**Kick-off: remote-controlled electric mini forklift, 650 kg**

Our customer is a dealer who sells and hires handling machines to small workshops. Those shops have narrow doors, no trained driver and too little work for a ride-on truck. They want a forklift that a person steers by radio while walking beside it. The dealer's own mechanic will service it with hand tools and spares from the trade. We plan 200 a year, at a works cost of no more than 6,500 euros each and 15,000 euros of tooling in all.

**Load**
- 650 kg at 430 mm from the fork face.
- Pallets are 800 mm deep and 1,200 mm wide, entered from the long side. The openings run from 22 to 100 mm above the floor, over bottom boards.
- Fork tops reach at least 1.3 m within 15 s. The load stays level and holds without power.
- Forks take the ISO 2330 proof load, three times the rating.
- On level ground it must carry 25% over the rating before it tips.

**Size**
- Passes a 1,050 mm doorway when it carries no pallet.
- With the forks down, no more than 1,250 mm high, so the operator sees over it, and 2,900 mm long. Parked, no more than 2,150 mm long.
- No more than 1,100 kg, for the dealer's trailers.
- Outer turning radius no more than 1.8 m.

**Driving and power**
- 3.5 km/h laden on level concrete, and short ramps of 6%.
- 48 V on board, 2,600 W of motors in all.
- 40 full lifts and 1 km of travel on a charge. Recharges within 12 hours from a wall socket.
- When the radio signal is lost, drive and lift are cut within 0.5 s, and the stop must not tip a laden truck.

It works indoors, from 0 to 40 °C, among dust and metal chips.

## Design

**What holds the load up**

A pallet 1,200 mm wide rules out legs beside it, because they would not pass a 1,050 mm door. Its bottom boards rule out legs beneath it. So the truck balances the load behind the front axle.

**A boom instead of a mast**

A single-stage mast with forks at 1.3 m and a carriage half a metre tall needs rails of about 1.8 m, against the 1,250 mm allowed. A two-stage mast fits, but adds rolled channels, rollers and chains. One cranked boom, 1,102 mm from pivot to nose, needs one shaft and one ram. It turns 72° to its top switch and takes the fork tops from 82 to 1,337 mm.

The price is an arc. With the boom level the load stands 78 mm farther out, 812 mm ahead of the axle. At the top the forks have come back some 320 mm.

A tilt cylinder could keep the forks level, but needs a valve, hoses and control. A link as long as the boom, pinned 270 mm below it at both ends, does it by geometry. Near the top the two close up: at the ram's end, 91.4°, they are 93 mm apart, and the payload alone puts 6.38 kN × 531 / 93 = 36 kN into the link.

**Balancing 650 kg**

The load's moment is 650 × 0.812 = 528 kg m. Six steel plates of 51 kg and three blocks of 10 kg, 339 kg in all, give 418 kg m. The rear body and steering bring more than the rest. I estimate tipping at 930 kg, to be tested.

A cast-iron weight needs a pattern and is less dense. The cost aim decides for flame-cut S235 plate, 45 mm thick, with the blocks cut from its offcuts.

**The ram**

Load, forks and carriage weigh about 7.1 kN. With the boom they ask 8.1 kN m when it is level. The ram's lever there is 340 mm, so it pushes 24 kN. The worst is about 26 kN, near 60° of swing, where the lever has shrunk to 246 mm.

A ball screw would need a holding brake and an overload clutch. A bought electro-hydraulic ram with its own pump has a check valve and a relief valve for that, and no hoses. Its 63 mm bore gives 31 kN at 100 bar. At 36 mm/s the lift takes 11 s.

**Boom, pivots and uprights**

The boom has two 6 mm sides of S355, 140 mm apart over their outer faces, with tube chords riveted inside and strips between them. The pivot takes an estimated 49 kN at the ram's end. Half of that, 81.5 mm from the upright's middle, bends the 40 mm shaft to 24,500 × 81.5 / 6,260 = 319 MPa, so it is 42CrMo4. Spherical bearings follow the bent shaft. The boom's nose, the link and the ram's foot turn in greased bronze bushes, and flat keys keep their pins still.

The 10 mm uprights could be welded to the frame, but their bores would then need a large boring mill. Instead they are bolted through angles and dowelled. The dowel holes are reamed at a trial fit with the shafts in place. Clamped faces stay free of paint.

**Forks that fold**

One-piece forks make the parked truck too long, so each blade turns up on a 20 mm pin. When down, its tail bears against a bar. A rated load of 3,190 N acts 356 mm from the pin, which is 1.14 kN m. At the bored section the blade sees 116 MPa, or 349 MPa at proof load. Quenched and tempered 42CrMo4, flame-cut from plate, carries that, as it yields at about 650 MPa in this thickness. Cheeks of 12 mm S355 hold the pin. The pin itself is too thin: the tail bears 31 kN, so the pin takes 34 kN and bends to 34,000 × (59 + 2 × 12) / 8 / 785 = 449 MPa, or 1,350 MPa at proof load, where it yields at about 750. It and its bores must grow before release. A disc spring and a friction lining keep the empty blade folded.

**Driving and steering**

Two hub motors need two controllers. A bought 48 V, 1,200 W transaxle with a differential needs one, and its spares are common, so cost decides. It gives 138 N m at the wheels continuously and 280 at peak. A 6% ramp with 2% rolling resistance asks 0.08 × 1,600 × 9.81 × 0.16 = 201 N m, which is short duty. The axle is rated 1,800 kg, more than truck and load together.

A differential cannot spin the truck about its own axle. The tightest turn I count on is about the inner front wheel, with the rear pair steered 73°. The rear corner then sweeps 1.62 m. Two free rear wheels on one kingpin roll against each other as they steer, where a single wide tyre would scrub. A 33 N m servo and a 92:20 gear pair give about 147 N m at 52° a second.

**How the pieces are made**

At 200 a year, pressing and casting tools do not pay within 15,000 euros. Most plates are laser-cut, with threads tapped directly into them. The tubes of frame, link and forks and the carriage's bars are sawn and welded. Frame and link tubes that welding closes get vent holes. Pins, hubs and housings are turned. Paired bores are finished by one tool after welding.

**Power, cables and stopping**

Four 12 V, 32 Ah lead-acid blocks fill the left side box, and the switchgear fills the right. Lithium would be lighter, but this truck needs weight and a low price. Main cables cross under the frame in a clip. The ram's leads have a slack loop, since its foot swings. Signal cables climb the rear body to a control box on the deck and end in keyed plugs, so the deck comes off.

A lost signal opens the receiver's stop relay after 0.3 s. That drops the contactors, the motor enables and the brake coil. Above 15° of boom the truck only creeps.

**Building and servicing it**

Axle first, picked shims beside its saddles, then uprights, rear body, kingpin and ballast. The deck closes over the steering gear, and the servo with its pinion drops in from above. Ram, link, boom, carriage and forks follow, then the electrics. The ram's foot lies below the side boxes, so its pin can be drawn from the side. Five nipples take grease.

**Check against the brief**

- Load at 430 mm: met by the ram, which gives 31 kN for the 26 it needs. Stress and fatigue in the boom, the link and their welds have still to be worked out. The cheeks stand 6.5 mm above the blades near the heel. If the blades ran on at that height, a flat load would lean about half a degree, and the cheeks' inner radius would hold a pallet up to 32 mm off the fork face. An 800 mm pallet would then be centred at 432 mm, 2 mm over. So each blade is cut 8.5 mm higher ahead of its cheeks, to 82 mm above the floor, which adds 2.5 kg to it. The load lies level, and the radius holds it off by only 32 − √(32² − 30²) = 21 mm, which centres the pallet at 421 mm.
- Pallet entry: met. Heels and blades lie between 29 and 82 mm.
- Lift height and time: met by calculation, 11 s to 1,337 mm with the top switch at 72°. That height has only 37 mm to spare, so where the switch trips is to be tested. The check valve holds the load.
- ISO 2330 proof load: missed by the heel pins' sum; to be tested once they are thicker.
- 25% before tipping: estimated 43%, to be tested.
- Width: met, 936 mm over screw heads with the charger taken off. Height: met, 1,127 mm.
- Length: met, 2,629 mm, and 1,930 mm folded. A blade's tail clears the floor by only 9 mm as it folds.
- Mass: the pieces add up to about 957 kg, against 880 kg first assumed and 1,100 kg allowed; met by that sum, to be weighed.
- Turning radius: 1.62 m by geometry, traction at that angle to be tested.
- Speed: 4.5 km/h at rated motor speed, to be tested laden. Ramp: torque met, heating to be tested; I allow five minutes.
- 48 V and 2,600 W: met, 1,200 + 1,200 + 200 W.
- Charge: 40 lifts take 223 Wh and 1 km at the rated 29 A takes 309 Wh, of 1,536 Wh; met by calculation. Recharging at 4 A takes 8 hours plus the final taper, to be tested.
- Lost signal: 0.3 s plus relay time, to be tested. The brake gives 6 × 40 / 0.16 = 1,500 N, 0.10 g before rolling resistance. I estimate tipping at 0.2 g, to be tested.
- Temperature, dust and chips: to be tested.
- Service: met with hand tools for the bolted and pinned units. The heel springs need shims picked at each rebuild. Bearings, wheels, drives and most electrics are trade spares. The relay board and the bronze bushes are made to drawing, so we must stock the board, and either stock the bushes or change them to a catalogue size.
- Works cost and tooling: not costed; both need quotes against the 6,500 and 15,000 euros before release.

The main trade-off is the arc: at 89°, near the ram's end, the forks would reach only some 345 mm ahead of the tyres. Where a shelf stops the tyres, less than half of an 800 mm pallet would get onto it, and it could fall as the forks draw out. So the top switch stops the boom at 72°, where the fork tops still stand at 1,337 mm and the forks reach 624 mm past the tyres. The pallet then overhangs the shelf's edge by up to 800 − 624 − 21 = 155 mm. Whether the workshops' shelves and pallets allow that is an open question to the dealer.

design.py (build123d, millimetres) builds the pieces and their assembly, and ends with product, the parts list, where each made piece names the folder of its shop programs. Its other words: bodies: what moves as one, the first standing still; joins: how the copies of a body hold; joints: a tree, each at 0 in the pose drawn; after: joints that move first; holds_by: the pair that keeps a setting, or hand, or load; stops: copies that meet at the end of a range; loops: pins that close a linkage; couples: gears, screws, belts and cables; rolls: how it runs on the floor; cables: drawn only; order: each copy with the way it comes from, and how far; show: about six seconds of the product at work; comes_out: pulls right out; along: threaded on before the wire is fixed; carries: the load of its use; yearly: how many are made in a year; spec: the ratings, loads, sizes and flows of such a product; drives: what moves each axis; tools: tool points with their payload; tolerances: datums, sizes and fits that matter, by piece. Part 1 of 4:

FILE: design.py
"""Radio-controlled boom forklift, 650 kg. The forks point to -y, the left side is +x, the front axle is at y = 0."""
import math

from build123d import *


SIDES = (1, -1)  # left, right
BASE = (Align.CENTER, Align.CENTER, Align.MIN)
TOP = (Align.CENTER, Align.CENTER, Align.MAX)
CLEAR = {4: 4.5, 5: 5.5, 6: 6.6, 8: 9, 10: 11, 12: 13.5, 16: 17.5}
LEAD_IN, PLAY, SLIP = 1, 0.05, 0.4  # chamfer; running fit; welded spigot
EDGE_BREAK = 0.3  # chamfer on the cut edges that a hand meets
TIGHT, RING_TIGHT, BALL_TIGHT = 0.06, 0.04, 0.012  # press fits: bushes; taper roller rings; ball and spherical bearings, in an M7 seat

# Axes of the lift, as (y, z)
PIVOT, NOSE, KNEE, RAM_FOOT = Vector(821, 896), Vector(-203, 489), Vector(472, 873), Vector(420, 115)
LINK_DROP = Vector(0, -270)
LINK_PIVOT, LINK_NOSE = PIVOT + LINK_DROP, NOSE + LINK_DROP
BOOM_L, RAM_L, STROKE = (PIVOT - NOSE).length, (KNEE - RAM_FOOT).length, 435
PIVOT_D, PIN_D, HEEL_PIN_D = 40, 30, 20  # at the ram's end the pivot bears 49 kN, 320 MPa in its shaft, and the link 38 kN
PIVOT_THREAD, LINK_THREAD, FINE_PITCH, RELIEF_W = 30, 24, 2, 4
PIVOT_END, LINK_END, PIN_SCREW = 42, 36, 12
PIN_TAP_L, BAR_TAP_L, HEEL_TAP_L, GEAR_TAP_L = 26, 20, 18, 30
BUSH_WALL, BUSH_L, BUSH_FLANGE, BUSH_LIP, END_PLAY = 4, 22, 3, 4, 0.5
BUSH_PLAY, GREASE_GROOVE = 0.15, (3, 1)  # pressing closes the bore by 0.05, which leaves 0.15 on the pin; width and depth
GE40, GE30 = (40, 62, 28, 22, 53), (30, 47, 22, 18, 40.7)  # ISO 12240-1 spherical bearings: d, D, B, C, sphere; they follow a bending shaft
PIN_KEY, PIN_KEY_PLAY = (8, 5, 10, 2.9), 0.2  # a flat key stops each pin and shaft from turning in its left lug: width, height, length, depth in the pin
PIN_SEAT = (*PIN_KEY[:2], PIN_KEY[2] + PIN_KEY[0], PIN_KEY[3])  # runs out of the pin's end
KEYWAY_DEEP, KEY_AHEAD, KEY_BEHIND = 2.4, 180, 0  # each keyway lies on the side that the load leaves free
COLLAR_D, COLLAR_W, COLLAR_SCREW = 60, 26, 10

# Wheels
TYRE_D, TYRE_W, TRACK, REAR_TRACK, WHEELBASE = 320, 98, 746, 274, 1250
AXLE_Z, LUGS, GROOVE_W, GROOVE_DEEP = TYRE_D / 2, 18, 6, 9
RIM_SEAT, RIM_LIP, RIM_W, DISC_Z, DISC_T = 166, 200, 86, 12, 5
STUD_PCD, STUDS, HUB_FLANGE, HUB_PILOT = 100, 4, 125, 64

# Frame
LEDGE_Z, LEDGE_T, LEDGE_X0, LEDGE_X1, FRAME_Y0, FRAME_Y1 = 338, 10, 120, 296, 45, 790
RAIL_W, RAIL_H, RAIL_WALL, RAIL_X = 60, 80, 4, (155, 263)
RAIL_Z = LEDGE_Z - LEDGE_T - RAIL_H / 2
FRONT_T, FRONT_Z0, TAIL_W, MID_Y = 12, 232, 40, 340
RAIL_L = FRAME_Y1 - TAIL_W - FRAME_Y0 - FRONT_T
MID_L, TAIL_L, VENT_D = 2 * RAIL_X[0] - RAIL_W, 2 * RAIL_X[1] + RAIL_W, 6
RAM_LUG_X, RAM_LUG_T = 55, 12
SADDLE_X, SADDLE_W, SHIM_T, SHIM_Z = (221, 247), 48, 1.5, (196, 266)  # shims of 0.5 to 3 are picked to fill each fork
HANGER_X0, HANGER_X1, HANGER_T, CHEEK_T = 175, 293, 12, 10
HANGER_CHEEK_X = (SADDLE_X[0] - SHIM_T - CHEEK_T, SADDLE_X[1] + SHIM_T)
HANGER_BOLTS = [(x, z) for x in (193, 275) for z in (270, 305)]
SADDLE_BOLTS, AXLE_TUBE_D = [(-4, 250), (6, 212)], 60

# Side boxes
BOX_X0, BOX_X1, BOX_Y0, BOX_Y1, BOX_Z0, SHEET, BEND_R = TAIL_L / 2, 465, 187, 778, 140, 3, 3
BOX_L, BOX_H, BOX_Y, BOX_FLOOR = BOX_Y1 - BOX_Y0, LEDGE_Z - BOX_Z0, (BOX_Y0 + BOX_Y1) / 2, BOX_Z0 + SHEET
BOX_LEG, TRAY_W, TRAY_H = BOX_X1 - LEDGE_X1, BOX_X1 - SHEET - BOX_X0, BOX_H - LEDGE_T
PANEL_HOLE, PANEL_X, PANEL_Z = 22.3, 420, BOX_Z0 + BOX_H / 2
LID_RAIL_W, LID_RAIL_T, LID_RAIL_L, LID_X0, LID_SCREW_X = 25, 20, 577, 232, 446
LID_RAIL_X = BOX_X1 - SHEET - LID_RAIL_W / 2
LID_STATIONS, WALL_STATIONS, WALL_ROW = (-275, -135, 135, 275), (-240, -120, 120, 240), 86
WALL_SCREWS = [(y, j * WALL_ROW) for j in SIDES for y in WALL_STATIONS]
LIP_H, LIP_SHORT = 25, 4  # the tray's outer lip takes the lower row of screws
LEDGE_SCREWS = [(283, y) for y in (64, BOX_Y + LID_STATIONS[0], BOX_Y + LID_STATIONS[-1])]
LID_SCREWS = LEDGE_SCREWS + [(LID_SCREW_X, BOX_Y + y) for y in LID_STATIONS]
GROMMET_HOLE, GROMMET_Z, POWER_PORTS, BATTERY_PORT = 50, 200, (228, 600, 730), 220
BATTERY_L, BATTERY_W, BATTERY_H, BATTERY_X, BATTERY_Y, POST_Y = 267, 77, 170, 379, 489, 110
BATTERIES = [(BATTERY_X + i * BATTERY_W / 2, BATTERY_Y + j * BATTERY_L / 2) for i, j in ((-1, -1), (-1, 1), (1, 1), (1, -1))]
STOP_W, STOP_H, STOP_L, HOLD_W, HOLD_T, PACKER = 12, 20, 130, 36, 5, (130, 20, 8)
BATTERY_PLAY = 5  # at each end of the bay, and 6 at each side, for blocks of +-2; foam packers, drawn as cut, are squeezed into these gaps
STRAP_RODS = [(BATTERY_X, BATTERY_Y + j * (BATTERY_L + BATTERY_PLAY + STOP_W / 2)) for j in SIDES]
FUSE_Y, FUSE_EAR, MAIN_FUSE = 345, 42, (30, 70, 16)  # on the batteries' hold-down
CLIP_BORE, CLIP_T, CLIP_TAB = 20, 2, 20
CLIP_RISE, TUBE_CLIP, LUG_CLIP, WALL_CLIPS = CLIP_BORE / 2 + CLIP_T, (40, 328), (650, 228), (560, 690)  # (x, y); (y, z); z
DEVICES = {  # centre and half the pitch of its two studs
    "Traction controller": ((-368, 345), (0, 88)), "Main contactor": ((-365, 485), (36, 0)), "Pump contactor": ((-365, 550), (36, 0)),
    "Fuse holder": ((-342, 665), (0, 52)), "Converter": ((-405, 655), (0, 48)), "Pump fuse": ((-434, 545), (0, 40)), "Precharge resistor": ((-434, 458), (0, 28))}
DEVICE_STUDS, EAR_T = [(x + s * a, y + s * b) for (x, y), (a, b) in DEVICES.values() for s in SIDES], 4

# Uprights, gussets and their fittings
UPRIGHT_X, PLATE_T, UPRIGHT_R, LEAN = 156, 10, 55, 57
OUTER_X = UPRIGHT_X + PLATE_T
UPRIGHT_BACK = [(912, 697), (888, 610), (797, 414)]
RIB_W, RIB_H, RIB_WALL, RIB_L, RIB_BACK, RIB_Z = 70, 40, 3, 455, 42, 456
GUSSET_TOP, GUSSET_Y0, GUSSET_Y1, GUSSET_HOLES, GUSSET_HOLE_D = 560, 66, 212, [(272, 484), (362, 486)], 48
ANGLE_H, ANGLE_W, ANGLE_T, ANGLE_Y0, ANGLE_MITRE = 70, 60, 6, 64, 34
ANGLE_BOLTS = [(y + 126 * k, z) for y, z in ((139, 394), (131, 367)) for k in range(6)]
FOOT_BOLTS = [(203, 85 + 125 * k) for k in range(6)] + [(203, 765)]
DOWEL_D, DOWEL_L = 8, 16  # m6 in holes reamed through both pieces at the trial fit: two set each angle on its ledge, and two the upright on its angle
FOOT_DOWELS, ANGLE_DOWELS = [(203, 147), (203, 648)], [(455, 380), (706, 380)]
FLANGE_HEAD = (15, 9.2, 22.3, 1.6)  # DIN 6921 M10: flats, height, flange, its rim. At 60 N m on masked, bare faces each holds 9 kN, and the lift asks 4.7 at most
LAP_T, LAP_Z0, STRAP_Z1, STRAP_SPAN, STRAP_ROWS, STRAP_LEVELS = 6, 412, 566, (-52, 38), (-27, 18), (430, 486, 542)
SPLICE_TOP, SPLICE_Y = 594, (706, 768, 1232)
SPLICE_BOLTS = [(714 + 52 * i + 23 * k, 434 + 49 * k) for i in range(2) for k in range(4)]

# Rear body
DECK_Z, DECK_T, DECK_Y0, BODY_Y1, BODY_R = 900, 8, 885, 1525, 50
BODY_TOP = DECK_Z - DECK_T
FLOOR_Z, FLOOR_T, FLOOR_Y0, FLOOR_Y1, WALL_Y = 425, 25, 900, 1500, (925, 1490)
FLOOR_TOP = FLOOR_Z + FLOOR_T
FLOOR_BOLTS = [(920 + 49 * k, FLOOR_Z + FLOOR_T / 2) for k in range(7)]
BEARER_H, BEARER_T, BEARER_Y0, BEARER_L = 40, 12, 938, 549
DECK_SCREWS = [(955 + 52 * k, 875) for k in range(11)]
BALLAST_W, BALLAST_Y0, BALLAST_Y1, BALLAST_T, BALLASTS, BALLAST_HOLE = 300, 950, 1484, 45, 6, 134
BLOCK_W, BLOCK_L, BLOCKS = 280, 104, 3  # on the plates, behind the steering gear
TIE_BOLTS, TIE_ROD_L = [(0, 1000), (0, 1425)], (320, 455)
WALL_PORT, DECK_PORT = (-90, 800), (-70, 1000)
HOOD_D, HOOD_Z, HOOD_PCD = 170, 934, 140

# Steering
STEER_ANGLE, COLUMN_D, COLUMN_Z, REAR_AXLE_D, JOURNAL_D = 35, 70, 126, 32, 25
HOUSING_D, HOUSING_BORE, HOUSING_Z0, HOUSING_Z1, SEAL_W = 110, 76, 385, 716, 10
LOWER_TAPER, UPPER_TAPER = (50, 90, 21.75, 20, 17), (45, 85, 20.75, 19, 16)  # 30210 and 30209: d, D, T, B, C
SHOULDER_Z, KM_PITCH = HOUSING_Z0 + SEAL_W, 1.5
MODULE, GEAR_TEETH, PINION_TEETH, BACKLASH, GEAR_Z, GEAR_T, GEAR_BORE = 2.5, 92, 20, 0.15, 736, 28, 36
GEAR_KEY, PINION_KEY = (10, 8, 25, 5), (6, 6, 20, 3.5)  # DIN 6885: width, height, length, depth in the shaft
GEAR_SEAT = (*GEAR_KEY[:2], 36, GEAR_KEY[3])  # runs out of the kingpin's end
GEAR_SEAT_Z = GEAR_Z + GEAR_T - GEAR_KEY[2] - 0.2 + GEAR_SEAT[2] / 2
SERVO_Y = WHEELBASE - MODULE * (GEAR_TEETH + PINION_TEETH) / 2
PINION_Z, PINION_W, PINION_NECK, PINION_D, PINION_TOP, PINION_KEY_Z = 733, 34, 26, 20, 938, 924
CARRIER_Z, CARRIER_D, CARRIER_FLANGE, CARRIER_T, B6004, B6205 = 805, 58, 130, 10, (20, 42, 12, 27), (25, 52, 15, 33.6)
CARRIER_TOP, CARRIER_BOLTS = DECK_Z + CARRIER_T, [(54 * i, 14 * j) for i in SIDES for j in SIDES]  # beside the servo, where a key reaches them from above
MESH_SET, MESH_BLOCK, MESH_SCREW = 1.5, (24, 12, 12), (6, 16)  # the drive slides so far each way in the deck; pushed into full mesh, it comes back 0.4 turn of the stop screw, which keeps the setting
MESH_Y, MESH_Z = SERVO_Y - CARRIER_FLANGE / 2 - MESH_SCREW[1], DECK_Z + MESH_BLOCK[2] / 2
SERVO_Z, PILLAR_D, PILLARS = 969, 14, [(33 * i, 22 * j) for i in SIDES for j in SIDES]
COUPLING_D, COUPLING_TOP, COUPLING_SCREWS = 44, 966, (925, 953)
AXLE_GROOVE_D, AXLE_GROOVE_W, HUB_BACK = 27, 12.4, -3  # the set screw stands in the groove
HUB_D, HUB_Z0, HUB_Z1, HUB_BORE, AXLE_THREAD, AXLE_PITCH, AXLE_END = 70, -45, 33, 46, 20, 2.5, 28

# Control box
CASE_W, CASE_L, CASE_H, CASE_LID_H, CASE_WALL, CASE_Y = 280, 190, 92, 40, 3, 1415
CASE_SCREWS = [(127 * i, 82 * j) for i in SIDES for j in SIDES]
CASE_FEET = [(105 * i, 70 * j) for i in SIDES for j in SIDES]
INLETS, INLET_Z, BUTTON_Y, BUTTON_Z = (82, 46, 10, -70), 67, -28, 66
BOARD_W, BOARD_L, BOARD_T, BOARD_AT, BOARD_Z = 130, 90, 1.6, (15, 10), 10
BOARD_HOLES, RECEIVER_AT = [(60 * i, 40 * j) for i in (1, 0, -1) for j in SIDES], (-88, 8)
TERMINALS = {"J1": (-46, -38), "J2": (-32, -38), "J3": (-15, -38), "J4": (24, -38), "J6": (49, -38), "J5": (-30, 38), "J7": (-57, 0)}  # on the board
RECEIVER, PLUG = (60, 100, 35), (16, 10, 12)
CHARGER_AT, CHARGER, CHARGER_PLUG_AT, CHARGER_PLUG = (338, 535), (88, 200, 56), (377, 769), (48, 14, 14)

# Boom
BOOM_W, BOOM_T, BOOM_R, CROWN, BELLY = 140, 6, 46, Vector(459, 921), Vector(691, 809)
BOOM_X = BOOM_W / 2 - BOOM_T
CHORD_W, TOP_CHORD_H, CHORD_WALL, CHORD_START, CHORD_MITRE, STRIP_T = 25, 40, 3, 38, 60, 4
STRIP_W, LOW_CHORD_L, LOW_STRIP_L, NOTCH, KNEE_GAP = 2 * (BOOM_X - CHORD_W), 905, 590, 36, 48
RIVET_PITCH, RIVET_D, RIVET_HOLE = 52.5, 4.8, 5.1
TOP_STATIONS, LOW_STATIONS = [44 + RIVET_PITCH * k for k in range(13)], [52 + RIVET_PITCH * k for k in range(17)]
SLEEVE_D, SLEEVE_L, KNEE_BOSS_D, KNEE_X0, KNEE_X1 = 70, 187, 64, 17, 92
PIVOT_SLEEVE_D, PIVOT_SLEEVE_L, PIVOT_SLEEVE_BORE, PIVOT_SEAT_L = 76, 195, 56, 29
PIVOT_BEARING_X = PIVOT_SLEEVE_L / 2 - PIVOT_SEAT_L + GE40[3] / 2
COLLAR_X = PIVOT_BEARING_X + GE40[2] / 2
SPARE_HOLES, INLAY_HOLE, STRIP_SCREW = [(540 + 64 * k, 882 + 3 * k) for k in range(4)], (203, 680), (35, 211)
INLAY_T, INLAY = 2, [(88, 640), (108, 630), (166, 622), (686, 831), (672, 850), (420, 834)]
INLAY_SCREWS = [(164 + 58.5 * k, 633 + 23.5 * k) for k in range(8)] + [(666 - 60 * k, 840 - 6.5 * k) for k in range(5)] + [(335 - 110 * k, 767 - 61.5 * k) for k in range(3)]
LOUVRES = [(267 + 30 * k, 706 + 12 * k) for k in range(3)]

# Levelling link: stations count from its rear pivot
CROSS_W, CROSS_WALL, CROSS_R, BAR_W, BAR_H, BAR_WALL = 50, 4, 2, 30, 40, 3
LINK_REAR_L = 2 * (UPRIGHT_X - END_PLAY - BUSH_FLANGE)
LINK_NOSE_L, LINK_CROSS_L, CROSS_AT, SIDE_BAR_X, MID_BAR_X = SLEEVE_L, 240, 575, 90, 16
SIDE_BAR_L, MID_BAR_L = CROSS_AT - CROSS_W, BOOM_L - CROSS_AT - CROSS_W
BRACE_W, BRACE_ANGLE, BRACE_L = 25, 30, 140
CAM_R, CAM_HUB_R, CAM_T, CAM_START, CAM_X = 91, 42, 6, -10, (111, 141)  # two cams on the right end of the rear tube
CREEP_FROM, TOP_AT = 15, 72  # degrees of the boom: above the first the truck only creeps, and at the second the pump stops
SWITCH, SWITCH_EAR = (18, 32, 10), 22  # flat proximity switches on the front wall, 3 from the cams

# Carriage and forks
POST_Y0, POST_Z0, POST_Z1, POST_W, FACE_T, OUTER_POST_X, POST_T = -260, 35, 585, 45, 6, 322, 5
POST_D, POST_MITRE = 40, 45
LUG_X, LUG_Y0, LUG_R = SLEEVE_L / 2 + BUSH_FLANGE + END_PLAY, POST_Y0 + FACE_T, 38
TOP_BAR, TOP_BAR_D, BAR_L = Vector(-232, 562), 36, 2 * (OUTER_POST_X - POST_T)
LOW_RAIL_T, LOW_RAIL_H, LOW_RAIL_Z, LOW_TIE, LOW_TIE_D = 30, 40, 110, Vector(-243, 63), 16
POST_SCREWS = [(TOP_BAR.X, TOP_BAR.Y), (LUG_Y0 + LOW_RAIL_T / 2, LOW_RAIL_Z)]
FORK_X, SHANK_W, SHANK_D, SHANK_WALL, FORK_CHEEK_T, FORK_GAP = 215, 60, 50, 5, 12, 0.3  # the cheeks alone carry the heel pin, and bear the proof load of ISO 2330
FORK_W, FORK_BACK = SHANK_W + 2 * FORK_CHEEK_T, LUG_Y0 - FORK_GAP
HOOK_GAP, EYE_D, EYE_DROP = 2.5, 37.5, 0.65  # room for the coat and the weld's pull; the eye hangs on top of the bar
FORK_FACE, HEAD_Y1, HEAD_Z0, HEAD_Z1, CAP_T = FORK_BACK - SHANK_D, -200, 528, 596, 6
HEEL, HEEL_TIE, HEEL_R, HEEL_SCREW = Vector(-378, 56), Vector(-250, 56), 27, Vector(-280, 102)
BLADE_W, BLADE_T, BLADE_TAIL = 60, 35, 46  # the folded tail stays 9 above the floor
HEEL_W, HEEL_L = 59, 45  # the blade is ground narrower between the cheeks, from so far ahead of its pin
HEEL_BAR_T, HEEL_BAR_Y, SCARF, TAIL_FROM, TAIL_R = 15, (-357, -263), 35, 18, 10  # the bar lies flush with the blade and over its tail, which bears 31 kN
# A disc spring pulls the heel pin's head against the blade, and the blade against a lining: 5.8 kN hold a folded blade with 34 N m, and a stop at 0.3 g asks 14
FRICTION_T, DISC_SPRING, DISC_FITTED = (SHANK_W - HEEL_W) / 2, (40, 20.4, 2.25, 3.15), 2.55  # DIN 2093 A 40: outside, bore, thickness, free height; 0.2 of wear leaves 4 kN
HEEL_SHIM_D, HEEL_SHIM_T = 42, 1.5  # under the disc spring; shims of 0.1 to 2.5 are picked until the free spring stands 0.6 above the pin's end
HEEL_BLOCK, HEEL_BLOCK_TAP_L = (SHANK_W - 2 * SHANK_WALL - SLIP, 35, 45), 16  # slips into the raw tube
CLAMP_T, CLAMP_H, CLAMP_SCREW, CLAMP_PITCH, CLAMP_L = 12, 40, 10, 1.5, 16  # behind the top bar
BLADE_L, BLADE_TAPER, BLADE_TIP = 800 - (FORK_FACE - HEEL.X), 130, 10
BLADE_RISE, BLADE_RAMP = 8.5, 20  # ahead of its cheeks the blade ramps up to 2 above them, so that a load lies level
BLADE_TOP, HEEL_HEAD_D, HEEL_HEAD_T, HEEL_WASHER_T = HEEL.Y + BLADE_T / 2, 26, 3, 4
HEEL_PIN_HEAD, HEEL_PIN_L = HEEL_HEAD_T + FORK_CHEEK_T + FRICTION_T, HEEL_W + FRICTION_T + FORK_CHEEK_T + HEEL_SHIM_T + DISC_FITTED


def polar(length, degrees):
    return Vector(length * math.cos(math.radians(degrees)), length * math.sin(math.radians(degrees)))


def heading(v):
    return math.degrees(math.atan2(v.Y, v.X))


def tangent(centre, radius, point, hand):
    """Where a line from the point touches the circle; hand 1 is the one anticlockwise of the point."""
    reach = Vector(point) - centre
    return centre + polar(radius, heading(reach) + hand * math.degrees(math.acos(radius / reach.length)))


FRONT_TOUCH = PIVOT + polar(UPRIGHT_R, LEAN + 90)
TOP_START, LOW_START = tangent(NOSE, BOOM_R, CROWN, 1), tangent(NOSE, BOOM_R, BELLY, -1)
BACK_END, BELLY_END = tangent(PIVOT, BOOM_R, CROWN, -1), tangent(PIVOT, BOOM_R, BELLY, 1)
TOP_SLOPE, LOW_SLOPE, BACK_SLOPE = heading(CROWN - TOP_START), heading(BELLY - LOW_START), heading(BACK_END - CROWN)
LINK_SLOPE, RAM_SLOPE = heading(PIVOT - NOSE), heading(KNEE - RAM_FOOT)
TOP_CHORD_L, BACK_L = (CROWN - TOP_START).length - CHORD_START, (BACK_END - CROWN).length
TOP_CHORD_AT = TOP_START + polar(CHORD_START, TOP_SLOPE) + polar(TOP_CHORD_H / 2, TOP_SLOPE - 90)
LOW_CHORD_AT = LOW_START + polar(CHORD_START, LOW_SLOPE) + polar(CHORD_W / 2, LOW_SLOPE + 90)
BOOM_RIVETS = [TOP_CHORD_AT + polar(s, TOP_SLOPE) for s in TOP_STATIONS] + [LOW_CHORD_AT + polar(s, LOW_SLOPE) for s in LOW_STATIONS]


def seam(z, back=0):
    """The point at height z on the upright's front edge, or so far behind it."""
    return FRONT_TOUCH.X + (z - FRONT_TOUCH.Y) / math.tan(math.radians(LEAN)) + back, z


STRAP_BOLTS = [seam(z, back) for back in STRAP_ROWS for z in STRAP_LEVELS]
GUSSET_BOLTS = [p for p in ANGLE_BOLTS + STRAP_BOLTS if p[0] < seam(p[1])[0]]
UPRIGHT_BOLTS = [p for p in ANGLE_BOLTS + STRAP_BOLTS + SPLICE_BOLTS if p not in GUSSET_BOLTS]
HOOD_SCREWS = [polar(HOOD_PCD / 2, a) for a in (85, 205, 325)]
WHEEL_STUDS = [polar(STUD_PCD / 2, 45 + 360 / STUDS * k) for k in range(STUDS)]


# ---------------------------------------------------------------- sketches and features that many pieces share

def outline(points, radii=None):
    """A polygon; radii: {corner number: radius}."""
    with BuildSketch(mode=Mode.PRIVATE) as s:
        with BuildLine():
            Polyline(*points, close=True)
        make_face()
        for k, r in (radii or {}).items():
            fillet(s.vertices().sort_by_distance(Vector(points[k]))[0], r)
    return s.sketch if s.sketch.face().normal_at().Z > 0 else Sketch([-s.sketch.face()])


def tube_section(w, h, wall):
    with BuildSketch(mode=Mode.PRIVATE) as s:
        RectangleRounded(w, h, 1.5 * wall)
        RectangleRounded(w - 2 * wall, h - 2 * wall, 0.5 * wall, mode=Mode.SUBTRACT)
    return s.sketch


def half_section(points):
    """(radius, z) points, ready to revolve about Z."""
    return Plane.XZ * outline(points)


def gear_section(teeth):
    pitch = MODULE * teeth / 2
    base, root, tip = pitch * math.cos(math.radians(20)), pitch - 1.25 * MODULE, pitch + MODULE
    involute = lambda r: math.tan(a := math.acos(min(base / r, 1))) - a
    half = lambda r: math.degrees((math.pi * MODULE / 2 - BACKLASH) / (2 * pitch) + involute(pitch) - involute(r))
    low = max(base, root)
    flank = [low, (low + tip) / 2, tip]
    edges = []
    for k in range(teeth):
        a, b = 360 * k / teeth, 360 * (k + 1) / teeth
        edges += [Edge.make_three_point_arc(*(polar(r, a + s * half(r)) for r in flank)) for s in SIDES]
        edges.append(Edge.make_three_point_arc(polar(tip, a - half(tip)), polar(tip, a), polar(tip, a + half(tip))))
        edges.append(Edge.make_three_point_arc(polar(root, a + half(low)), polar(root, (a + b) / 2), polar(root, b - half(low))))
        if root < base:
            edges += [Edge.make_line(polar(root, a + s * half(low)), polar(base, a + s * half(low))) for s in SIDES]
    return Face(Wire(edges))


def holes(points, d):
    """Through holes along Z."""
    with Locations(*points):
        Hole(d / 2)


def blind(places, d, depth):
    """Tapped blind holes, from each place down its Z: the thread, then the tapping drill's end."""
    pitch = {6: 1, 8: 1.25, 10: 1.5, 12: 1.75, 16: 2}[d]
    core, deep = (d - pitch) / 2, depth + 3 * pitch
    tool = Solid.revolve(half_section([(0, 0), (d / 2, 0), (d / 2, -depth), (core, -depth), (core, -deep), (0, -deep - 0.6 * core)]).face(), 360, Axis.Z)
    add([place * tool for place in places], mode=Mode.SUBTRACT)


def keyed_section(d, reach, spin, width=PIN_KEY[0] + PIN_KEY_PLAY):
    """A bore with a keyway that reaches so far from its axis."""
    with BuildSketch(mode=Mode.PRIVATE) as s:
        Circle(d / 2)
        Rectangle(reach, width, align=(Align.MIN, Align.CENTER), rotation=spin)
    return s.sketch


def pin_hole(point, d, spin, t):
    """Through a plate of thickness t, with a keyway, and a lead-in on top."""
    extrude(Pos(point) * keyed_section(d, d / 2 + KEYWAY_DEEP, spin), t, mode=Mode.SUBTRACT)
    with Locations(Pos(point) * Pos(0, 0, t)):
        Cone(d / 2 - LEAD_IN, d / 2 + LEAD_IN, 2 * LEAD_IN, align=TOP, mode=Mode.SUBTRACT)


def aim(point, way, x_dir=None):
    return Location(Plane(origin=point, z_dir=way, x_dir=x_dir))


def rod(d, start, end, mode=Mode.ADD):
    run = Vector(end) - Vector(start)
    with Locations(aim(start, run)):
        Cylinder(d / 2, run.length, align=BASE, mode=mode)


def block(x, y, z, mode=Mode.ADD):
    """A box between the ends of three ranges."""
    with Locations((min(x), min(y), min(z))):
        Box(*(abs(b - a) for a, b in (x, y, z)), align=Align.MIN, mode=mode)


def break_ends(part, size=LEAD_IN):
    ends = part.edges().filter_by(GeomType.CIRCLE).group_by(Axis.Z)
    chamfer(ends[0] + ends[-1], size)


def deburr_ends(part):
    """Breaks the edges of both sawn ends of a length along Z."""
    chamfer(part.faces().filter_by(lambda f: abs(f.normal_at().Z) > 0.1).edges(), EDGE_BREAK)


def sawn_tube(w, h, wall, length, vent=False, open_ends=False):
    with BuildPart() as p:
        extrude(tube_section(w, h, wall), length)
        if open_ends:
            deburr_ends(p)
        if vent:
            rod(VENT_D, (0, -h / 2, length / 2), (0, 0, length / 2), Mode.SUBTRACT)
    return p.part


def ring(outside, bore, width, edge=0):
    with BuildPart() as p:
        Cylinder(outside / 2, width, align=BASE)
        Hole(bore / 2)
        if edge:
            break_ends(p, edge)
    return p.part


# ---------------------------------------------------------------- frame

def make_frame_rail():
    return sawn_tube(RAIL_W, RAIL_H, RAIL_WALL, RAIL_L, vent=True)


def make_middle_tube():
    spot = Vector(TUBE_CLIP[1] + CLIP_TAB - MID_Y, 0, MID_L / 2 + TUBE_CLIP[0])
    with BuildPart() as p:
        add(sawn_tube(RAIL_W, RAIL_H, RAIL_WALL, MID_L, vent=True))
        rod(4, spot, spot - Vector(0, RAIL_H, 0), Mode.SUBTRACT)
    return p.part


def make_tail_tube():
    """Two holes clear the tips of the rearmost foot bolts."""
    x, y = FOOT_BOLTS[-1]
    with BuildPart() as p:
        add(sawn_tube(TAIL_W, RAIL_H, RAIL_WALL, TAIL_L, open_ends=True))
        for s in SIDES:
            spot = Vector(y - FRAME_Y1 + TAIL_W / 2, 0, TAIL_L / 2 + s * x)
            rod(CLEAR[10], spot, spot + Vector(0, RAIL_H, 0), Mode.SUBTRACT)
    return p.part


def make_ledge():
    with BuildPart() as p:
        extrude(outline([(LEDGE_X0, FRAME_Y0), (LEDGE_X1, FRAME_Y0), (LEDGE_X1, FRAME_Y1), (LEDGE_X0, FRAME_Y1)], {0: 5, 1: 5, 2: 5, 3: 5}), LEDGE_T)
        holes(FOOT_BOLTS, 10)
        holes(FOOT_DOWELS, DOWEL_D)
        holes(LEDGE_SCREWS, 6)
    return p.part


def make_front_plate():
    with BuildPart() as p:
        block((LEDGE_X0 + 3, BOX_X0), (FRONT_Z0, LEDGE_Z - LEDGE_T), (0, FRONT_T))
        holes(HANGER_BOLTS, 12)
    return p.part


def make_ram_lug():
    front, back, top, low, (y, z, _) = MID_Y + RAIL_W / 2, FRAME_Y1 - TAIL_W, RAIL_Z + 32, RAIL_Z - 32, RAM_FOOT
    with BuildPart() as p:
        extrude(outline([(front, top), (front, low), (y - 42, z - 40), (y + 50, z - 40), (back, low), (back, top)], {2: 40, 3: 40}), RAM_LUG_T)
        chamfer(p.faces().filter_by(Plane.XY).edges().filter_by(lambda e: e.center().Y < low - 1), EDGE_BREAK)
        pin_hole(RAM_FOOT, PIN_D, KEY_BEHIND, RAM_LUG_T)
        holes([(LUG_CLIP[0], LUG_CLIP[1] - CLIP_TAB)], 4)
    return p.part


def make_hanger_back():
    with BuildPart() as p:
        block((HANGER_X0, HANGER_X1), (FRONT_Z0, LEDGE_Z - LEDGE_T), (0, HANGER_T))
        fillet(p.edges().filter_by(Axis.Z), 6)
        holes(HANGER_BOLTS, CLEAR[12])
    return p.part


def make_hanger_cheek():
    back = FRAME_Y0 - HANGER_T
    with BuildPart() as p:
        extrude(outline([(back, 284), (-20, 284), (-52, 190), (-52, 125), (52, 125), (52, 212), (back, FRONT_Z0)], {1: 12, 2: 20, 3: 6, 4: 6}), CHEEK_T)
        with BuildSketch(), Locations((0, AXLE_Z - 30)):
            SlotCenterToCenter(60, AXLE_TUBE_D + SLIP, rotation=90)
        extrude(amount=CHEEK_T, mode=Mode.SUBTRACT)
        holes(SADDLE_BOLTS, CLEAR[12])
    return p.part


def make_saddle_shim():
    with BuildPart() as p:
        block((-SADDLE_W / 2, SADDLE_W / 2), SHIM_Z, (0, SHIM_T))
        fillet(p.edges().filter_by(Axis.Z), 4)
        holes(SADDLE_BOLTS, CLEAR[12])
    return p.part


# ---------------------------------------------------------------- side boxes

def make_box_wall():
    """Lies on its outer wall, with the front and rear walls folded up."""
    a, b = BOX_L / 2, BOX_L / 2 - SHEET
    bends = {1: BEND_R + SHEET, 2: BEND_R + SHEET, 5: BEND_R, 6: BEND_R}
    with BuildPart() as p:
        extrude(Plane.XZ * outline([(-a, BOX_LEG), (-a, 0), (a, 0), (a, BOX_LEG), (b, BOX_LEG), (b, SHEET), (-b, SHEET), (-b, BOX_LEG)], bends), BOX_H / 2, both=True)
        rims = p.faces().filter_by(Plane.XZ)
        chamfer(rims.edges().filter_by(lambda e: e.center().Z < BOX_LEG - 1), EDGE_BREAK)
        rod(PANEL_HOLE, (0, 0, BOX_X1 - PANEL_X), (a, 0, BOX_X1 - PANEL_X), Mode.SUBTRACT)
        holes(WALL_SCREWS, CLEAR[5])
    return p.part


def tray(side, ports, studs=()):
    """A box's floor, with the inner wall and the outer lip folded up."""
    half, root, lip = BOX_L / 2 - SHEET, BEND_R + SHEET, TRAY_W - SHEET
    section = outline([(0, TRAY_H), (0, 0), (TRAY_W, 0), (TRAY_W, LIP_H), (lip, LIP_H), (lip, SHEET), (SHEET, SHEET), (SHEET, TRAY_H)], {1: root, 2: root, 5: BEND_R, 6: BEND_R})
    with BuildPart() as p:
        extrude(Plane.XZ * section, half, both=True)
        for s in SIDES:
            block((TRAY_W - root, TRAY_W), (s * half, s * (half - LIP_SHORT)), (0, LIP_H), Mode.SUBTRACT)
        for y in ports:
            rod(GROMMET_HOLE, (0, side * (y - BOX_Y), GROMMET_Z - BOX_Z0), (SHEET, side * (y - BOX_Y), GROMMET_Z - BOX_Z0), Mode.SUBTRACT)
        for y in WALL_STATIONS:
            rod(5, (lip, y, BOX_H / 2 - WALL_ROW), (TRAY_W, y, BOX_H / 2 - WALL_ROW), Mode.SUBTRACT)
        if studs:
            holes([(side * x - BOX_X0, side * (y - BOX_Y)) for x, y in studs], 5)
    return p.part


def make_battery_tray():
    return tray(1, [BATTERY_PORT])


def make_power_tray():
    return tray(-1, POWER_PORTS, DEVICE_STUDS)


def make_lid_rail():
    """Screwed to the wall, so that it comes out for a change of batteries."""
    z = PANEL_Z + WALL_ROW - LEDGE_Z + LID_RAIL_T
    with BuildPart() as p:
        Box(LID_RAIL_W, LID_RAIL_L, LID_RAIL_T, align=BASE)
        holes([(LID_SCREW_X - LID_RAIL_X, y) for y in LID_STATIONS], 6)
        for y in WALL_STATIONS:
            rod(5, (-LID_RAIL_W, y, z), (LID_RAIL_W, y, z), Mode.SUBTRACT)
    return p.part


def make_box_lid():
    x1, tongue, y0 = BOX_X1 - 1, LEDGE_X1 - 3, FRAME_Y0 + 5
    with BuildPart() as p:
        extrude(outline([(LID_X0, y0), (tongue, y0), (tongue, BOX_Y0), (x1, BOX_Y0), (x1, BOX_Y1), (LID_X0, BOX_Y1)], dict.fromkeys(range(6), 5)), SHEET)
        holes(LID_SCREWS, CLEAR[6])
    return p.part


def make_battery_stop():
    with BuildPart() as p:
        Box(STOP_L, STOP_W, STOP_H, align=BASE)
        Hole(3)
    return p.part


def make_battery_packer():
    with BuildPart() as p:
        Box(*PACKER, align=BASE)
    return p.part


def make_hold_down():
    with BuildPart() as p:
        with BuildSketch():
            RectangleRounded(HOLD_W, STRAP_RODS[0][1] - STRAP_RODS[1][1] + 14, 5)
        extrude(amount=HOLD_T)
        holes([(0, y - BATTERY_Y) for _, y in STRAP_RODS], CLEAR[6])
        holes([(0, FUSE_Y - BATTERY_Y + s * FUSE_EAR) for s in SIDES], 4)
    return p.part


# ---------------------------------------------------------------- uprights; plates are drawn in side view, as (y, z)

def make_upright():
    back = tangent(PIVOT, UPRIGHT_R, UPRIGHT_BACK[0], 1)
    with BuildPart() as p:
        with BuildSketch():
            with BuildLine():
                Polyline(back, *UPRIGHT_BACK, (FRAME_Y1 - 2, LEDGE_Z), seam(LEDGE_Z), FRONT_TOUCH)
                ThreePointArc(FRONT_TOUCH, PIVOT + polar(UPRIGHT_R, 90), back)
            make_face()
        extrude(amount=PLATE_T, dir=(0, 0, 1))
        pin_hole(PIVOT, PIVOT_D, KEY_BEHIND, PLATE_T)
        pin_hole(LINK_PIVOT, PIN_D, KEY_AHEAD, PLATE_T)
        holes(UPRIGHT_BOLTS, 10)
        holes(ANGLE_DOWELS, DOWEL_D)
    return p.part


def make_upright_rib():
    return sawn_tube(RIB_H, RIB_W, RIB_WALL, RIB_L, open_ends=True)


def make_gusset():
    with BuildPart() as p:
        extrude(outline([(GUSSET_Y0, LEDGE_Z), seam(LEDGE_Z, -1), seam(GUSSET_TOP, -1), (GUSSET_Y1, GUSSET_TOP)], {3: 40}), PLATE_T)
        holes(GUSSET_HOLES, GUSSET_HOLE_D)
        holes(GUSSET_BOLTS, 10)
    return p.part


def make_strap():
    front, back = STRAP_SPAN
    with BuildPart() as p:
        extrude(outline([seam(LAP_Z0, front), seam(LAP_Z0, back), seam(STRAP_Z1, back), seam(STRAP_Z1, front)], {0: 4, 1: 8, 2: 14, 3: 8}), LAP_T)
        holes(STRAP_BOLTS, CLEAR[10])
    return p.part


def make_left_foot_angle():
    """The heel lies along Z; X is the standing leg and Y the foot."""
    length = FRAME_Y1 - ANGLE_Y0
    with BuildPart() as p:
        extrude(outline([(0, 0), (ANGLE_H, 0), (ANGLE_H, ANGLE_T), (ANGLE_T, ANGLE_T), (ANGLE_T, ANGLE_W), (0, ANGLE_W)]), length)
        split(bisect_by=Plane.XY.rotated((0, -ANGLE_MITRE, 0)))
        deburr_ends(p)
        for d, standing, foot in ((CLEAR[10], ANGLE_BOLTS, FOOT_BOLTS), (DOWEL_D, ANGLE_DOWELS, FOOT_DOWELS)):
            for y, z in standing:
                rod(d, (z - LEDGE_Z, 0, y - ANGLE_Y0), (z - LEDGE_Z, ANGLE_T, y - ANGLE_Y0), Mode.SUBTRACT)
            for x, y in foot:
                rod(d, (0, x - OUTER_X, y - ANGLE_Y0), (ANGLE_T, x - OUTER_X, y - ANGLE_Y0), Mode.SUBTRACT)
    return p.part


def make_right_foot_angle():
    return mirror(make_left_foot_angle(), Plane.XY)


def make_splice_plate():
    low, high, back = SPLICE_Y
    with BuildPart() as p:
        extrude(outline([(low - 24, LAP_Z0), (back, LAP_Z0), (back, SPLICE_TOP + 6), (high + 2, SPLICE_TOP + 6)], {0: 5, 1: 8, 2: 8, 3: 10}), LAP_T)
        holes(SPLICE_BOLTS + FLOOR_BOLTS, CLEAR[10])
    return p.part


# ---------------------------------------------------------------- rear body

def make_side_plate():
    front = [(y + 1, z) for y, z in UPRIGHT_BACK]
    with BuildPart() as p:
        extrude(outline([(DECK_Y0 - 5, BODY_TOP), *front, (BODY_Y1, front[-1][1]), (BODY_Y1, BODY_TOP)], {4: BODY_R}), PLATE_T)
        holes(FLOOR_BOLTS, CLEAR[10])
        holes(DECK_SCREWS, CLEAR[6])
    return p.part


def make_body_floor():
    with BuildPart() as p:
        block((-UPRIGHT_X, UPRIGHT_X), (FLOOR_Y0, FLOOR_Y1), (0, FLOOR_T))
        holes([(0, WHEELBASE)], HOUSING_D + SLIP)
        holes(TIE_BOLTS, 16)
        blind([aim((s * UPRIGHT_X, y, z - FLOOR_Z), (s, 0, 0)) for s in SIDES for y, z in FLOOR_BOLTS], 10, 18)
    return p.part


def make_rear_wall():
    with BuildPart() as p:
        block((-UPRIGHT_X, UPRIGHT_X), (FLOOR_TOP, BODY_TOP), (0, PLATE_T))
    return p.part


def make_front_wall():
    with BuildPart() as p:
        add(make_rear_wall())
        holes([WALL_PORT], GROMMET_HOLE)
        holes([(WALL_PORT[0] + CLIP_TAB, z) for z in WALL_CLIPS], 4)
        holes([(-x, LINK_PIVOT.Y + s * SWITCH_EAR) for x in CAM_X for s in SIDES], 4)
    return p.part


def make_ballast_plate():
    with BuildPart() as p:
        block((-BALLAST_W / 2, BALLAST_W / 2), (BALLAST_Y0, BALLAST_Y1), (0, BALLAST_T))
        fillet(p.edges().filter_by(Axis.Z), 15)
        holes([(0, WHEELBASE)], BALLAST_HOLE)
        holes(TIE_BOLTS, CLEAR[16])
    return p.part


def make_ballast_block():
    with BuildPart() as p:
        block((-BLOCK_W / 2, BLOCK_W / 2), (BALLAST_Y1 - BLOCK_L, BALLAST_Y1), (0, BALLAST_T))
        fillet(p.edges().filter_by(Axis.Z), 15)
        holes(TIE_BOLTS[1:], CLEAR[16])
    return p.part


def make_deck():
    with BuildPart() as p:
        block((-OUTER_X, OUTER_X), (DECK_Y0, BODY_Y1), (0, DECK_T))
        fillet(p.edges().filter_by(Axis.Z), 3)
        with BuildSketch(), Locations((0, SERVO_Y)):
            SlotCenterToCenter(2 * MESH_SET, CARRIER_D + SLIP, rotation=90)
            for x, y in PILLARS[:2]:
                SlotCenterPoint((0, 0), (x, y), PILLAR_D + 2 * MESH_SET)
        extrude(amount=DECK_T, mode=Mode.SUBTRACT)
        holes([DECK_PORT], GROMMET_HOLE)
        holes([(x, SERVO_Y + y) for x, y in CARRIER_BOLTS], 8)
        holes([(x, CASE_Y + y) for x, y in CASE_FEET], 5)
        holes([Vector(DECK_PORT) + v for v in HOOD_SCREWS], 8)
    return p.part


def make_deck_bearer():
    with BuildPart() as p:
        block((0, BEARER_L), (-BEARER_H, 0), (0, BEARER_T))
        holes([(y - BEARER_Y0, z - BODY_TOP) for y, z in DECK_SCREWS], 6)
    return p.part


def make_mesh_block():
    with BuildPart() as p:
        Box(*MESH_BLOCK, align=BASE)
        Hole(MESH_SCREW[0] / 2)
    return p.part


def make_cable_hood():
    with BuildPart() as p:
        Cylinder(HOOD_D / 2, SHEET, align=BASE)
        holes(HOOD_SCREWS, CLEAR[8])
    return p.part


def make_hood_spacer():
    return ring(PILLAR_D, CLEAR[8], HOOD_Z - DECK_Z, 0.5)


# ---------------------------------------------------------------- steering and rear wheels

def keyseat(key, radius, z):
    """The outline of a key or its seat on +X, with its middle at z."""
    width, _, length, deep = key
    with BuildSketch(Plane((radius - deep, 0, z), x_dir=(0, 0, 1), z_dir=(1, 0, 0)), mode=Mode.PRIVATE) as s:
        SlotOverall(length, width)
    return s.sketch


def make_kingpin():
    low, high, top = (LOWER_TAPER[0] + RING_TIGHT) / 2, UPPER_TAPER[0] / 2, GEAR_Z + GEAR_T - 0.5
    seat, gear, c = HOUSING_Z1 - 26, (GEAR_BORE - PLAY) / 2, LEAD_IN
    with BuildPart() as p:
        revolve(half_section([(0, COLUMN_Z), (COLUMN_D / 2 - 2, COLUMN_Z), (COLUMN_D / 2, COLUMN_Z + 2), (COLUMN_D / 2, SHOULDER_Z - 2), (COLUMN_D / 2 - 1, SHOULDER_Z),
                              (low, SHOULDER_Z), (low, SHOULDER_Z + 24), (low - c, SHOULDER_Z + 28), (low - c, seat - 4), (high, seat), (high, GEAR_Z - c), (high - c, GEAR_Z),
                              (gear, GEAR_Z), (gear, top - c), (gear - c, top), (0, top)]))
        rod(REAR_AXLE_D, (-COLUMN_D, 0, AXLE_Z), (COLUMN_D, 0, AXLE_Z), Mode.SUBTRACT)
        rod(12, (0, 0, COLUMN_Z), (0, 0, AXLE_Z), Mode.SUBTRACT)
        blind([Pos(0, 0, top)], 16, GEAR_TAP_L)
        extrude(keyseat(GEAR_SEAT, gear, GEAR_SEAT_Z), GEAR_KEY[1], mode=Mode.SUBTRACT)
    return p.part


def make_kingpin_housing():
    r, bore, low, high, c = HOUSING_D / 2, HOUSING_BORE / 2, (LOWER_TAPER[1] - RING_TIGHT) / 2, (UPPER_TAPER[1] - RING_TIGHT) / 2, LEAD_IN
    length = HOUSING_Z1 - HOUSING_Z0
    z0, z1 = SEAL_W + LOWER_TAPER[2], length - UPPER_TAPER[2]
    with BuildPart() as p:
        revolve(half_section([(low + c, 0), (r, 0), (r, length), (high + c, length), (high, length - c), (high, z1), (bore, z1), (bore, z0), (low, z0), (low, c)]))
    return p.part


def make_steering_gear():
    width, height, _, deep = GEAR_KEY
    with BuildPart() as p:
        extrude(gear_section(GEAR_TEETH), GEAR_T, dir=(0, 0, 1))
        Hole(GEAR_BORE / 2)
        chamfer(p.edges().filter_by(GeomType.CIRCLE).filter_by(lambda e: abs(e.radius - GEAR_BORE / 2) < 0.01), 0.5)
        block((0, GEAR_BORE / 2 + height - deep + 0.3), (-width / 2, width / 2), (0, GEAR_T), Mode.SUBTRACT)
    return p.part


def make_pinion_shaft():
    r, neck, c = PINION_D / 2, PINION_NECK / 2, LEAD_IN
    with BuildPart() as p:
        revolve(half_section([(0, PINION_Z), (neck, PINION_Z), (neck, CARRIER_Z), (r, CARRIER_Z), (r, PINION_TOP - c), (r - c, PINION_TOP), (0, PINION_TOP)]))
        extrude(Pos(0, 0, PINION_Z) * gear_section(PINION_TEETH), PINION_W, dir=(0, 0, 1))
        extrude(keyseat(PINION_KEY, r, PINION_KEY_Z), PINION_KEY[1], mode=Mode.SUBTRACT)
    return p.part


def make_pinion_carrier():
    r, flange, seat, wide, length, c = CARRIER_D / 2, CARRIER_FLANGE / 2, (B6004[1] - BALL_TIGHT) / 2, B6004[2], CARRIER_TOP - CARRIER_Z, 0.5
    with BuildPart() as p:
        revolve(half_section([(seat + c, 0), (r - c, 0), (r, c), (r, length - CARRIER_T), (flange, length - CARRIER_T), (flange, length - c), (flange - c, length),
                              (seat + c, length), (seat, length - c), (seat, length - wide), (seat - 3, length - wide), (seat - 3, wide), (seat, wide), (seat, c)]))
        holes(PILLARS, CLEAR[8])
        holes(CARRIER_BOLTS, 8 + 2 * MESH_SET)
    return p.part


def make_pinion_spacer():
    return ring(PINION_NECK, PINION_D + 0.5, CARRIER_TOP - CARRIER_Z - 2 * B6004[2], 0.5)


def make_servo_pillar():
    return ring(PILLAR_D, CLEAR[8], SERVO_Z - CARRIER_TOP, 0.5)


def stepped_shaft(steps, pitch, relief=0):
    """Even about z = 0. steps: (diameter, end) from the middle out; the last is a thread, which ends in a relief or runs out under its washer."""
    points, start = [], 0
    for d, end in steps[:-1]:
        points += [(d / 2, start)] * bool(start) + [(d / 2, end - 0.5), (d / 2 - 0.5, end)]
        start = end
    d, end = steps[-1]
    root = d / 2 - 0.75 * pitch
    points += [(root, start), (root, start + relief)] * bool(relief) + [(d / 2, start + relief), (d / 2, end - 0.75 * pitch), (root, end), (0, end)]
    with BuildPart() as p:
        revolve(half_section([(r, -z) for r, z in reversed(points)] + points))
    return p.part


def make_rear_axle():
    shoulder, end = REAR_TRACK / 2 + HUB_Z0, REAR_TRACK / 2 + HUB_Z1 - 0.5
    with BuildPart() as p:
        add(stepped_shaft([(REAR_AXLE_D - PLAY, shoulder), (JOURNAL_D, end), (AXLE_THREAD, end + AXLE_END)], AXLE_PITCH, RELIEF_W))
        with Locations((0, 0, -AXLE_GROOVE_W / 2)):
            add(ring(COLUMN_D, AXLE_GROOVE_D, AXLE_GROOVE_W), mode=Mode.SUBTRACT)
    return p.part


def make_rear_hub():
    r, flange, pilot, seat, bore, wide, c = HUB_D / 2, HUB_FLANGE / 2, HUB_PILOT / 2, (B6205[1] - BALL_TIGHT) / 2, HUB_BORE / 2, B6205[2], LEAD_IN
    with BuildPart() as p:
        revolve(half_section([(seat + c, HUB_Z0), (r - c, HUB_Z0), (r, HUB_Z0 + c), (r, HUB_BACK), (flange, HUB_BACK), (flange, DISC_Z), (pilot, DISC_Z), (pilot, HUB_Z1 - c), (pilot - c, HUB_Z1),
                              (seat + c, HUB_Z1), (seat, HUB_Z1 - c), (seat, HUB_Z1 - wide), (bore, HUB_Z1 - wide), (bore, HUB_Z0 + wide), (seat, HUB_Z0 + wide), (seat, HUB_Z0 + c)]))
        holes(WHEEL_STUDS, 12)
    return p.part


def make_hub_spacer():
    return ring(REAR_AXLE_D, JOURNAL_D + 0.5, HUB_Z1 - HUB_Z0 - 2 * B6205[2], 0.5)

# ---------------------------------------------------------------- boom

def make_boom_side():
    with BuildPart() as p:
        with BuildSketch():
            with BuildLine():
                Polyline(TOP_START, CROWN, BACK_END)
                ThreePointArc(BACK_END, PIVOT + polar(BOOM_R, 0), BELLY_END)
                Polyline(BELLY_END, BELLY, LOW_START)
                ThreePointArc(LOW_START, NOSE + polar(BOOM_R, 180), TOP_START)
            make_face()
        extrude(amount=BOOM_T, dir=(0, 0, 1))
        holes([PIVOT], PIVOT_SLEEVE_D + SLIP)
        holes([NOSE], SLEEVE_D + SLIP)
        holes([KNEE], KNEE_BOSS_D + SLIP)
        holes(SPARE_HOLES + [INLAY_HOLE], 10)
        holes([NOSE + polar(132, 25)], 16)
        holes(BOOM_RIVETS, RIVET_HOLE)
        holes(INLAY_SCREWS, 5)
    return p.part


def make_top_chord():
    with BuildPart() as p:
        extrude(tube_section(CHORD_W, TOP_CHORD_H, CHORD_WALL), TOP_CHORD_L)
        split(bisect_by=Plane((0, -TOP_CHORD_H / 2, TOP_CHORD_L - 1), z_dir=(0, math.tan(math.radians(CHORD_MITRE)), 1)), keep=Keep.BOTTOM)
        for s in TOP_STATIONS:
            rod(RIVET_HOLE, (-CHORD_W, 0, s), (CHORD_W, 0, s), Mode.SUBTRACT)
    return p.part


def make_low_chord():
    with BuildPart() as p:
        extrude(tube_section(CHORD_W, CHORD_W, CHORD_WALL), LOW_CHORD_L)
        for s in LOW_STATIONS:
            rod(RIVET_HOLE, (-CHORD_W, 0, s), (CHORD_W, 0, s), Mode.SUBTRACT)
    return p.part


def make_top_strip():
    w, length = STRIP_W / 2, TOP_CHORD_L - KNEE_GAP
    with BuildPart() as p:
        extrude(outline([(-w, 0), (-w + 4, 0), (0, NOTCH), (w - 4, 0), (w, 0), (w, length), (w - 4, length), (0, length - NOTCH), (-w + 4, length), (-w, length)], {2: 6, 7: 6}), STRIP_T)
    return p.part


def make_low_strip():
    with BuildPart() as p:
        block((-STRIP_W / 2, STRIP_W / 2), (0, LOW_STRIP_L), (0, STRIP_T))
    return p.part


def make_back_strip():
    with BuildPart() as p:
        block((-BOOM_X, BOOM_X), (0, BACK_L), (0, STRIP_T))
        holes([STRIP_SCREW], 5)
    return p.part


def make_pivot_sleeve():
    """Takes a spherical bearing against a shoulder at each end."""
    r, seat, bore, end, c = PIVOT_SLEEVE_D / 2, (GE40[1] - BALL_TIGHT) / 2, PIVOT_SLEEVE_BORE / 2, PIVOT_SLEEVE_L / 2, LEAD_IN
    half = [(r, end - c), (r - c, end), (seat + c, end), (seat, end - c), (seat, end - PIVOT_SEAT_L), (bore, end - PIVOT_SEAT_L)]
    with BuildPart() as p:
        revolve(half_section(half + [(a, -z) for a, z in reversed(half)]))
    return p.part


def make_nose_sleeve():
    """Takes a flanged bush at each end, and a grease nipple between them."""
    r, seat, end, c = SLEEVE_D / 2, PIN_D / 2 + BUSH_WALL, SLEEVE_L / 2, LEAD_IN
    half = [(r, end - c), (r - c, end), (seat + 0.5, end), (seat, end - 0.5)]
    with BuildPart() as p:
        revolve(half_section(half + [(a, -z) for a, z in reversed(half)]))
        rod(6, (0, 0, 0), (r, 0, 0), Mode.SUBTRACT)
    return p.part


def make_knee_boss():
    with BuildPart() as p:
        add(ring(KNEE_BOSS_D, PIN_D, KNEE_X1 - KNEE_X0, LEAD_IN))
        extrude(keyed_section(PIN_D, PIN_D / 2 + KEYWAY_DEEP, KEY_BEHIND, PIN_KEY[0]), KNEE_X1 - KNEE_X0, mode=Mode.SUBTRACT)
    return p.part


def make_inlay():
    with BuildPart() as p:
        extrude(outline(INLAY, {0: 3, 1: 20, 2: 30, 3: 6, 4: 6, 5: 40}), INLAY_T)
        holes(INLAY_SCREWS, CLEAR[5])
        holes([INLAY_HOLE], 10)
        with BuildSketch(), Locations(*LOUVRES):
            SlotOverall(48, 8, rotation=-25)
        extrude(amount=INLAY_T, mode=Mode.SUBTRACT)
    return p.part


def make_bush():
    """z = 0 is the underside of the flange. The grease groove on +X is set square to the load."""
    bore, r, lip = (PIN_D + BUSH_PLAY) / 2, PIN_D / 2 + BUSH_WALL + TIGHT / 2, PIN_D / 2 + BUSH_WALL + BUSH_LIP
    width, deep = GREASE_GROOVE
    with BuildPart() as p:
        revolve(half_section([(bore, -BUSH_L), (r - 0.5, -BUSH_L), (r, 1.5 - BUSH_L), (r, 0), (lip, 0), (lip, BUSH_FLANGE), (bore + 0.5, BUSH_FLANGE), (bore, BUSH_FLANGE - 0.5)]))
        block((0, PIN_D / 2 + deep), (-width / 2, width / 2), (-BUSH_L, BUSH_FLANGE), Mode.SUBTRACT)
    return p.part


def pin_seat(d, end):
    """Cuts the key's seat on +X, at the journal's upper end."""
    extrude(keyseat(PIN_SEAT, (d - PLAY) / 2, end - PIN_KEY[2] / 2), PIN_KEY[1], mode=Mode.SUBTRACT)


def threaded_shaft(d, thread_d, end):
    with BuildPart() as p:
        add(stepped_shaft([(d - PLAY, OUTER_X), (thread_d, OUTER_X + end)], FINE_PITCH))
        pin_seat(d, OUTER_X)
    return p.part


def make_pivot_shaft():
    return threaded_shaft(PIVOT_D, PIVOT_THREAD, PIVOT_END)


def make_link_shaft():
    return threaded_shaft(PIN_D, LINK_THREAD, LINK_END)


def make_collar():
    with BuildPart() as p:
        add(ring(COLLAR_D, PIVOT_D, COLLAR_W, 0.5))
        rod(COLLAR_SCREW, (0, 0, COLLAR_W / 2), (COLLAR_D, 0, COLLAR_W / 2), Mode.SUBTRACT)
    return p.part


def pin(half):
    with BuildPart() as p:
        Cylinder((PIN_D - PLAY) / 2, 2 * half)
        break_ends(p)
        blind([aim((0, 0, s * half), (0, 0, s)) for s in SIDES], PIN_SCREW, PIN_TAP_L)
        pin_seat(PIN_D, half)
    return p.part


def make_knee_pin():
    return pin(KNEE_X1)


def make_ram_pin():
    return pin(RAM_LUG_X + RAM_LUG_T)


def make_carriage_pin():
    return pin(LUG_X + PLATE_T)


# ---------------------------------------------------------------- levelling link

def cross_tube(length):
    """Square bar, bored through for its two bushes; the nipple fills the closed ring of room between them."""
    r, c = PIN_D / 2 + BUSH_WALL, 0.5
    with BuildPart() as p:
        with BuildSketch():
            RectangleRounded(CROSS_W, CROSS_W, CROSS_R)
        extrude(amount=length)
        revolve(half_section([(0, 0), (r + c, 0), (r, c), (r, length - c), (r + c, length), (0, length)]), mode=Mode.SUBTRACT)
        rod(6, (0, 0, length / 2), (CROSS_W, 0, length / 2), Mode.SUBTRACT)
    return p.part


def make_link_rear_tube():
    return cross_tube(LINK_REAR_L)


def make_link_nose_tube():
    return cross_tube(LINK_NOSE_L)


def make_link_cross_tube():
    return sawn_tube(CROSS_W, CROSS_W, CROSS_WALL, LINK_CROSS_L)


def cam(trip):
    """Slides onto the rear tube; X points back along the link. Its switch sees the rim until the boom has risen by trip, so a broken lead is safe."""
    start, end = CAM_START - LINK_SLOPE, trip - LINK_SLOPE
    with BuildPart() as p:
        with BuildSketch():
            with BuildLine():
                Polyline(polar(CAM_R, end), (0, 0), polar(CAM_R, start))
                CenterArc((0, 0), CAM_R, start, end - start)
            make_face()
            Circle(CAM_HUB_R)
            RectangleRounded(CROSS_W + SLIP / 2, CROSS_W + SLIP / 2, CROSS_R / 2, mode=Mode.SUBTRACT)
        extrude(amount=CAM_T, dir=(0, 0, 1))
    return p.part


def make_creep_cam():
    return cam(CREEP_FROM)


def make_top_cam():
    return cam(TOP_AT)


def make_link_side_bar():
    return sawn_tube(BAR_W, BAR_H, BAR_WALL, SIDE_BAR_L, vent=True)


def make_link_middle_bar():
    return sawn_tube(BAR_W, BAR_H, BAR_WALL, MID_BAR_L, vent=True)


def make_link_brace():
    with BuildPart() as p:
        extrude(Pos(0, 0, -BRACE_W) * tube_section(BRACE_W, BRACE_W, CHORD_WALL), BRACE_L + 3 * BRACE_W)
        split(bisect_by=Plane.XY.rotated((0, BRACE_ANGLE, 0)))
        split(bisect_by=Plane((0, 0, BRACE_L), z_dir=(-math.tan(math.radians(90 - BRACE_ANGLE)), 0, 1)), keep=Keep.BOTTOM)
        rod(VENT_D, (0, -BRACE_W, BRACE_L / 2), (0, 0, BRACE_L / 2), Mode.SUBTRACT)
    return p.part
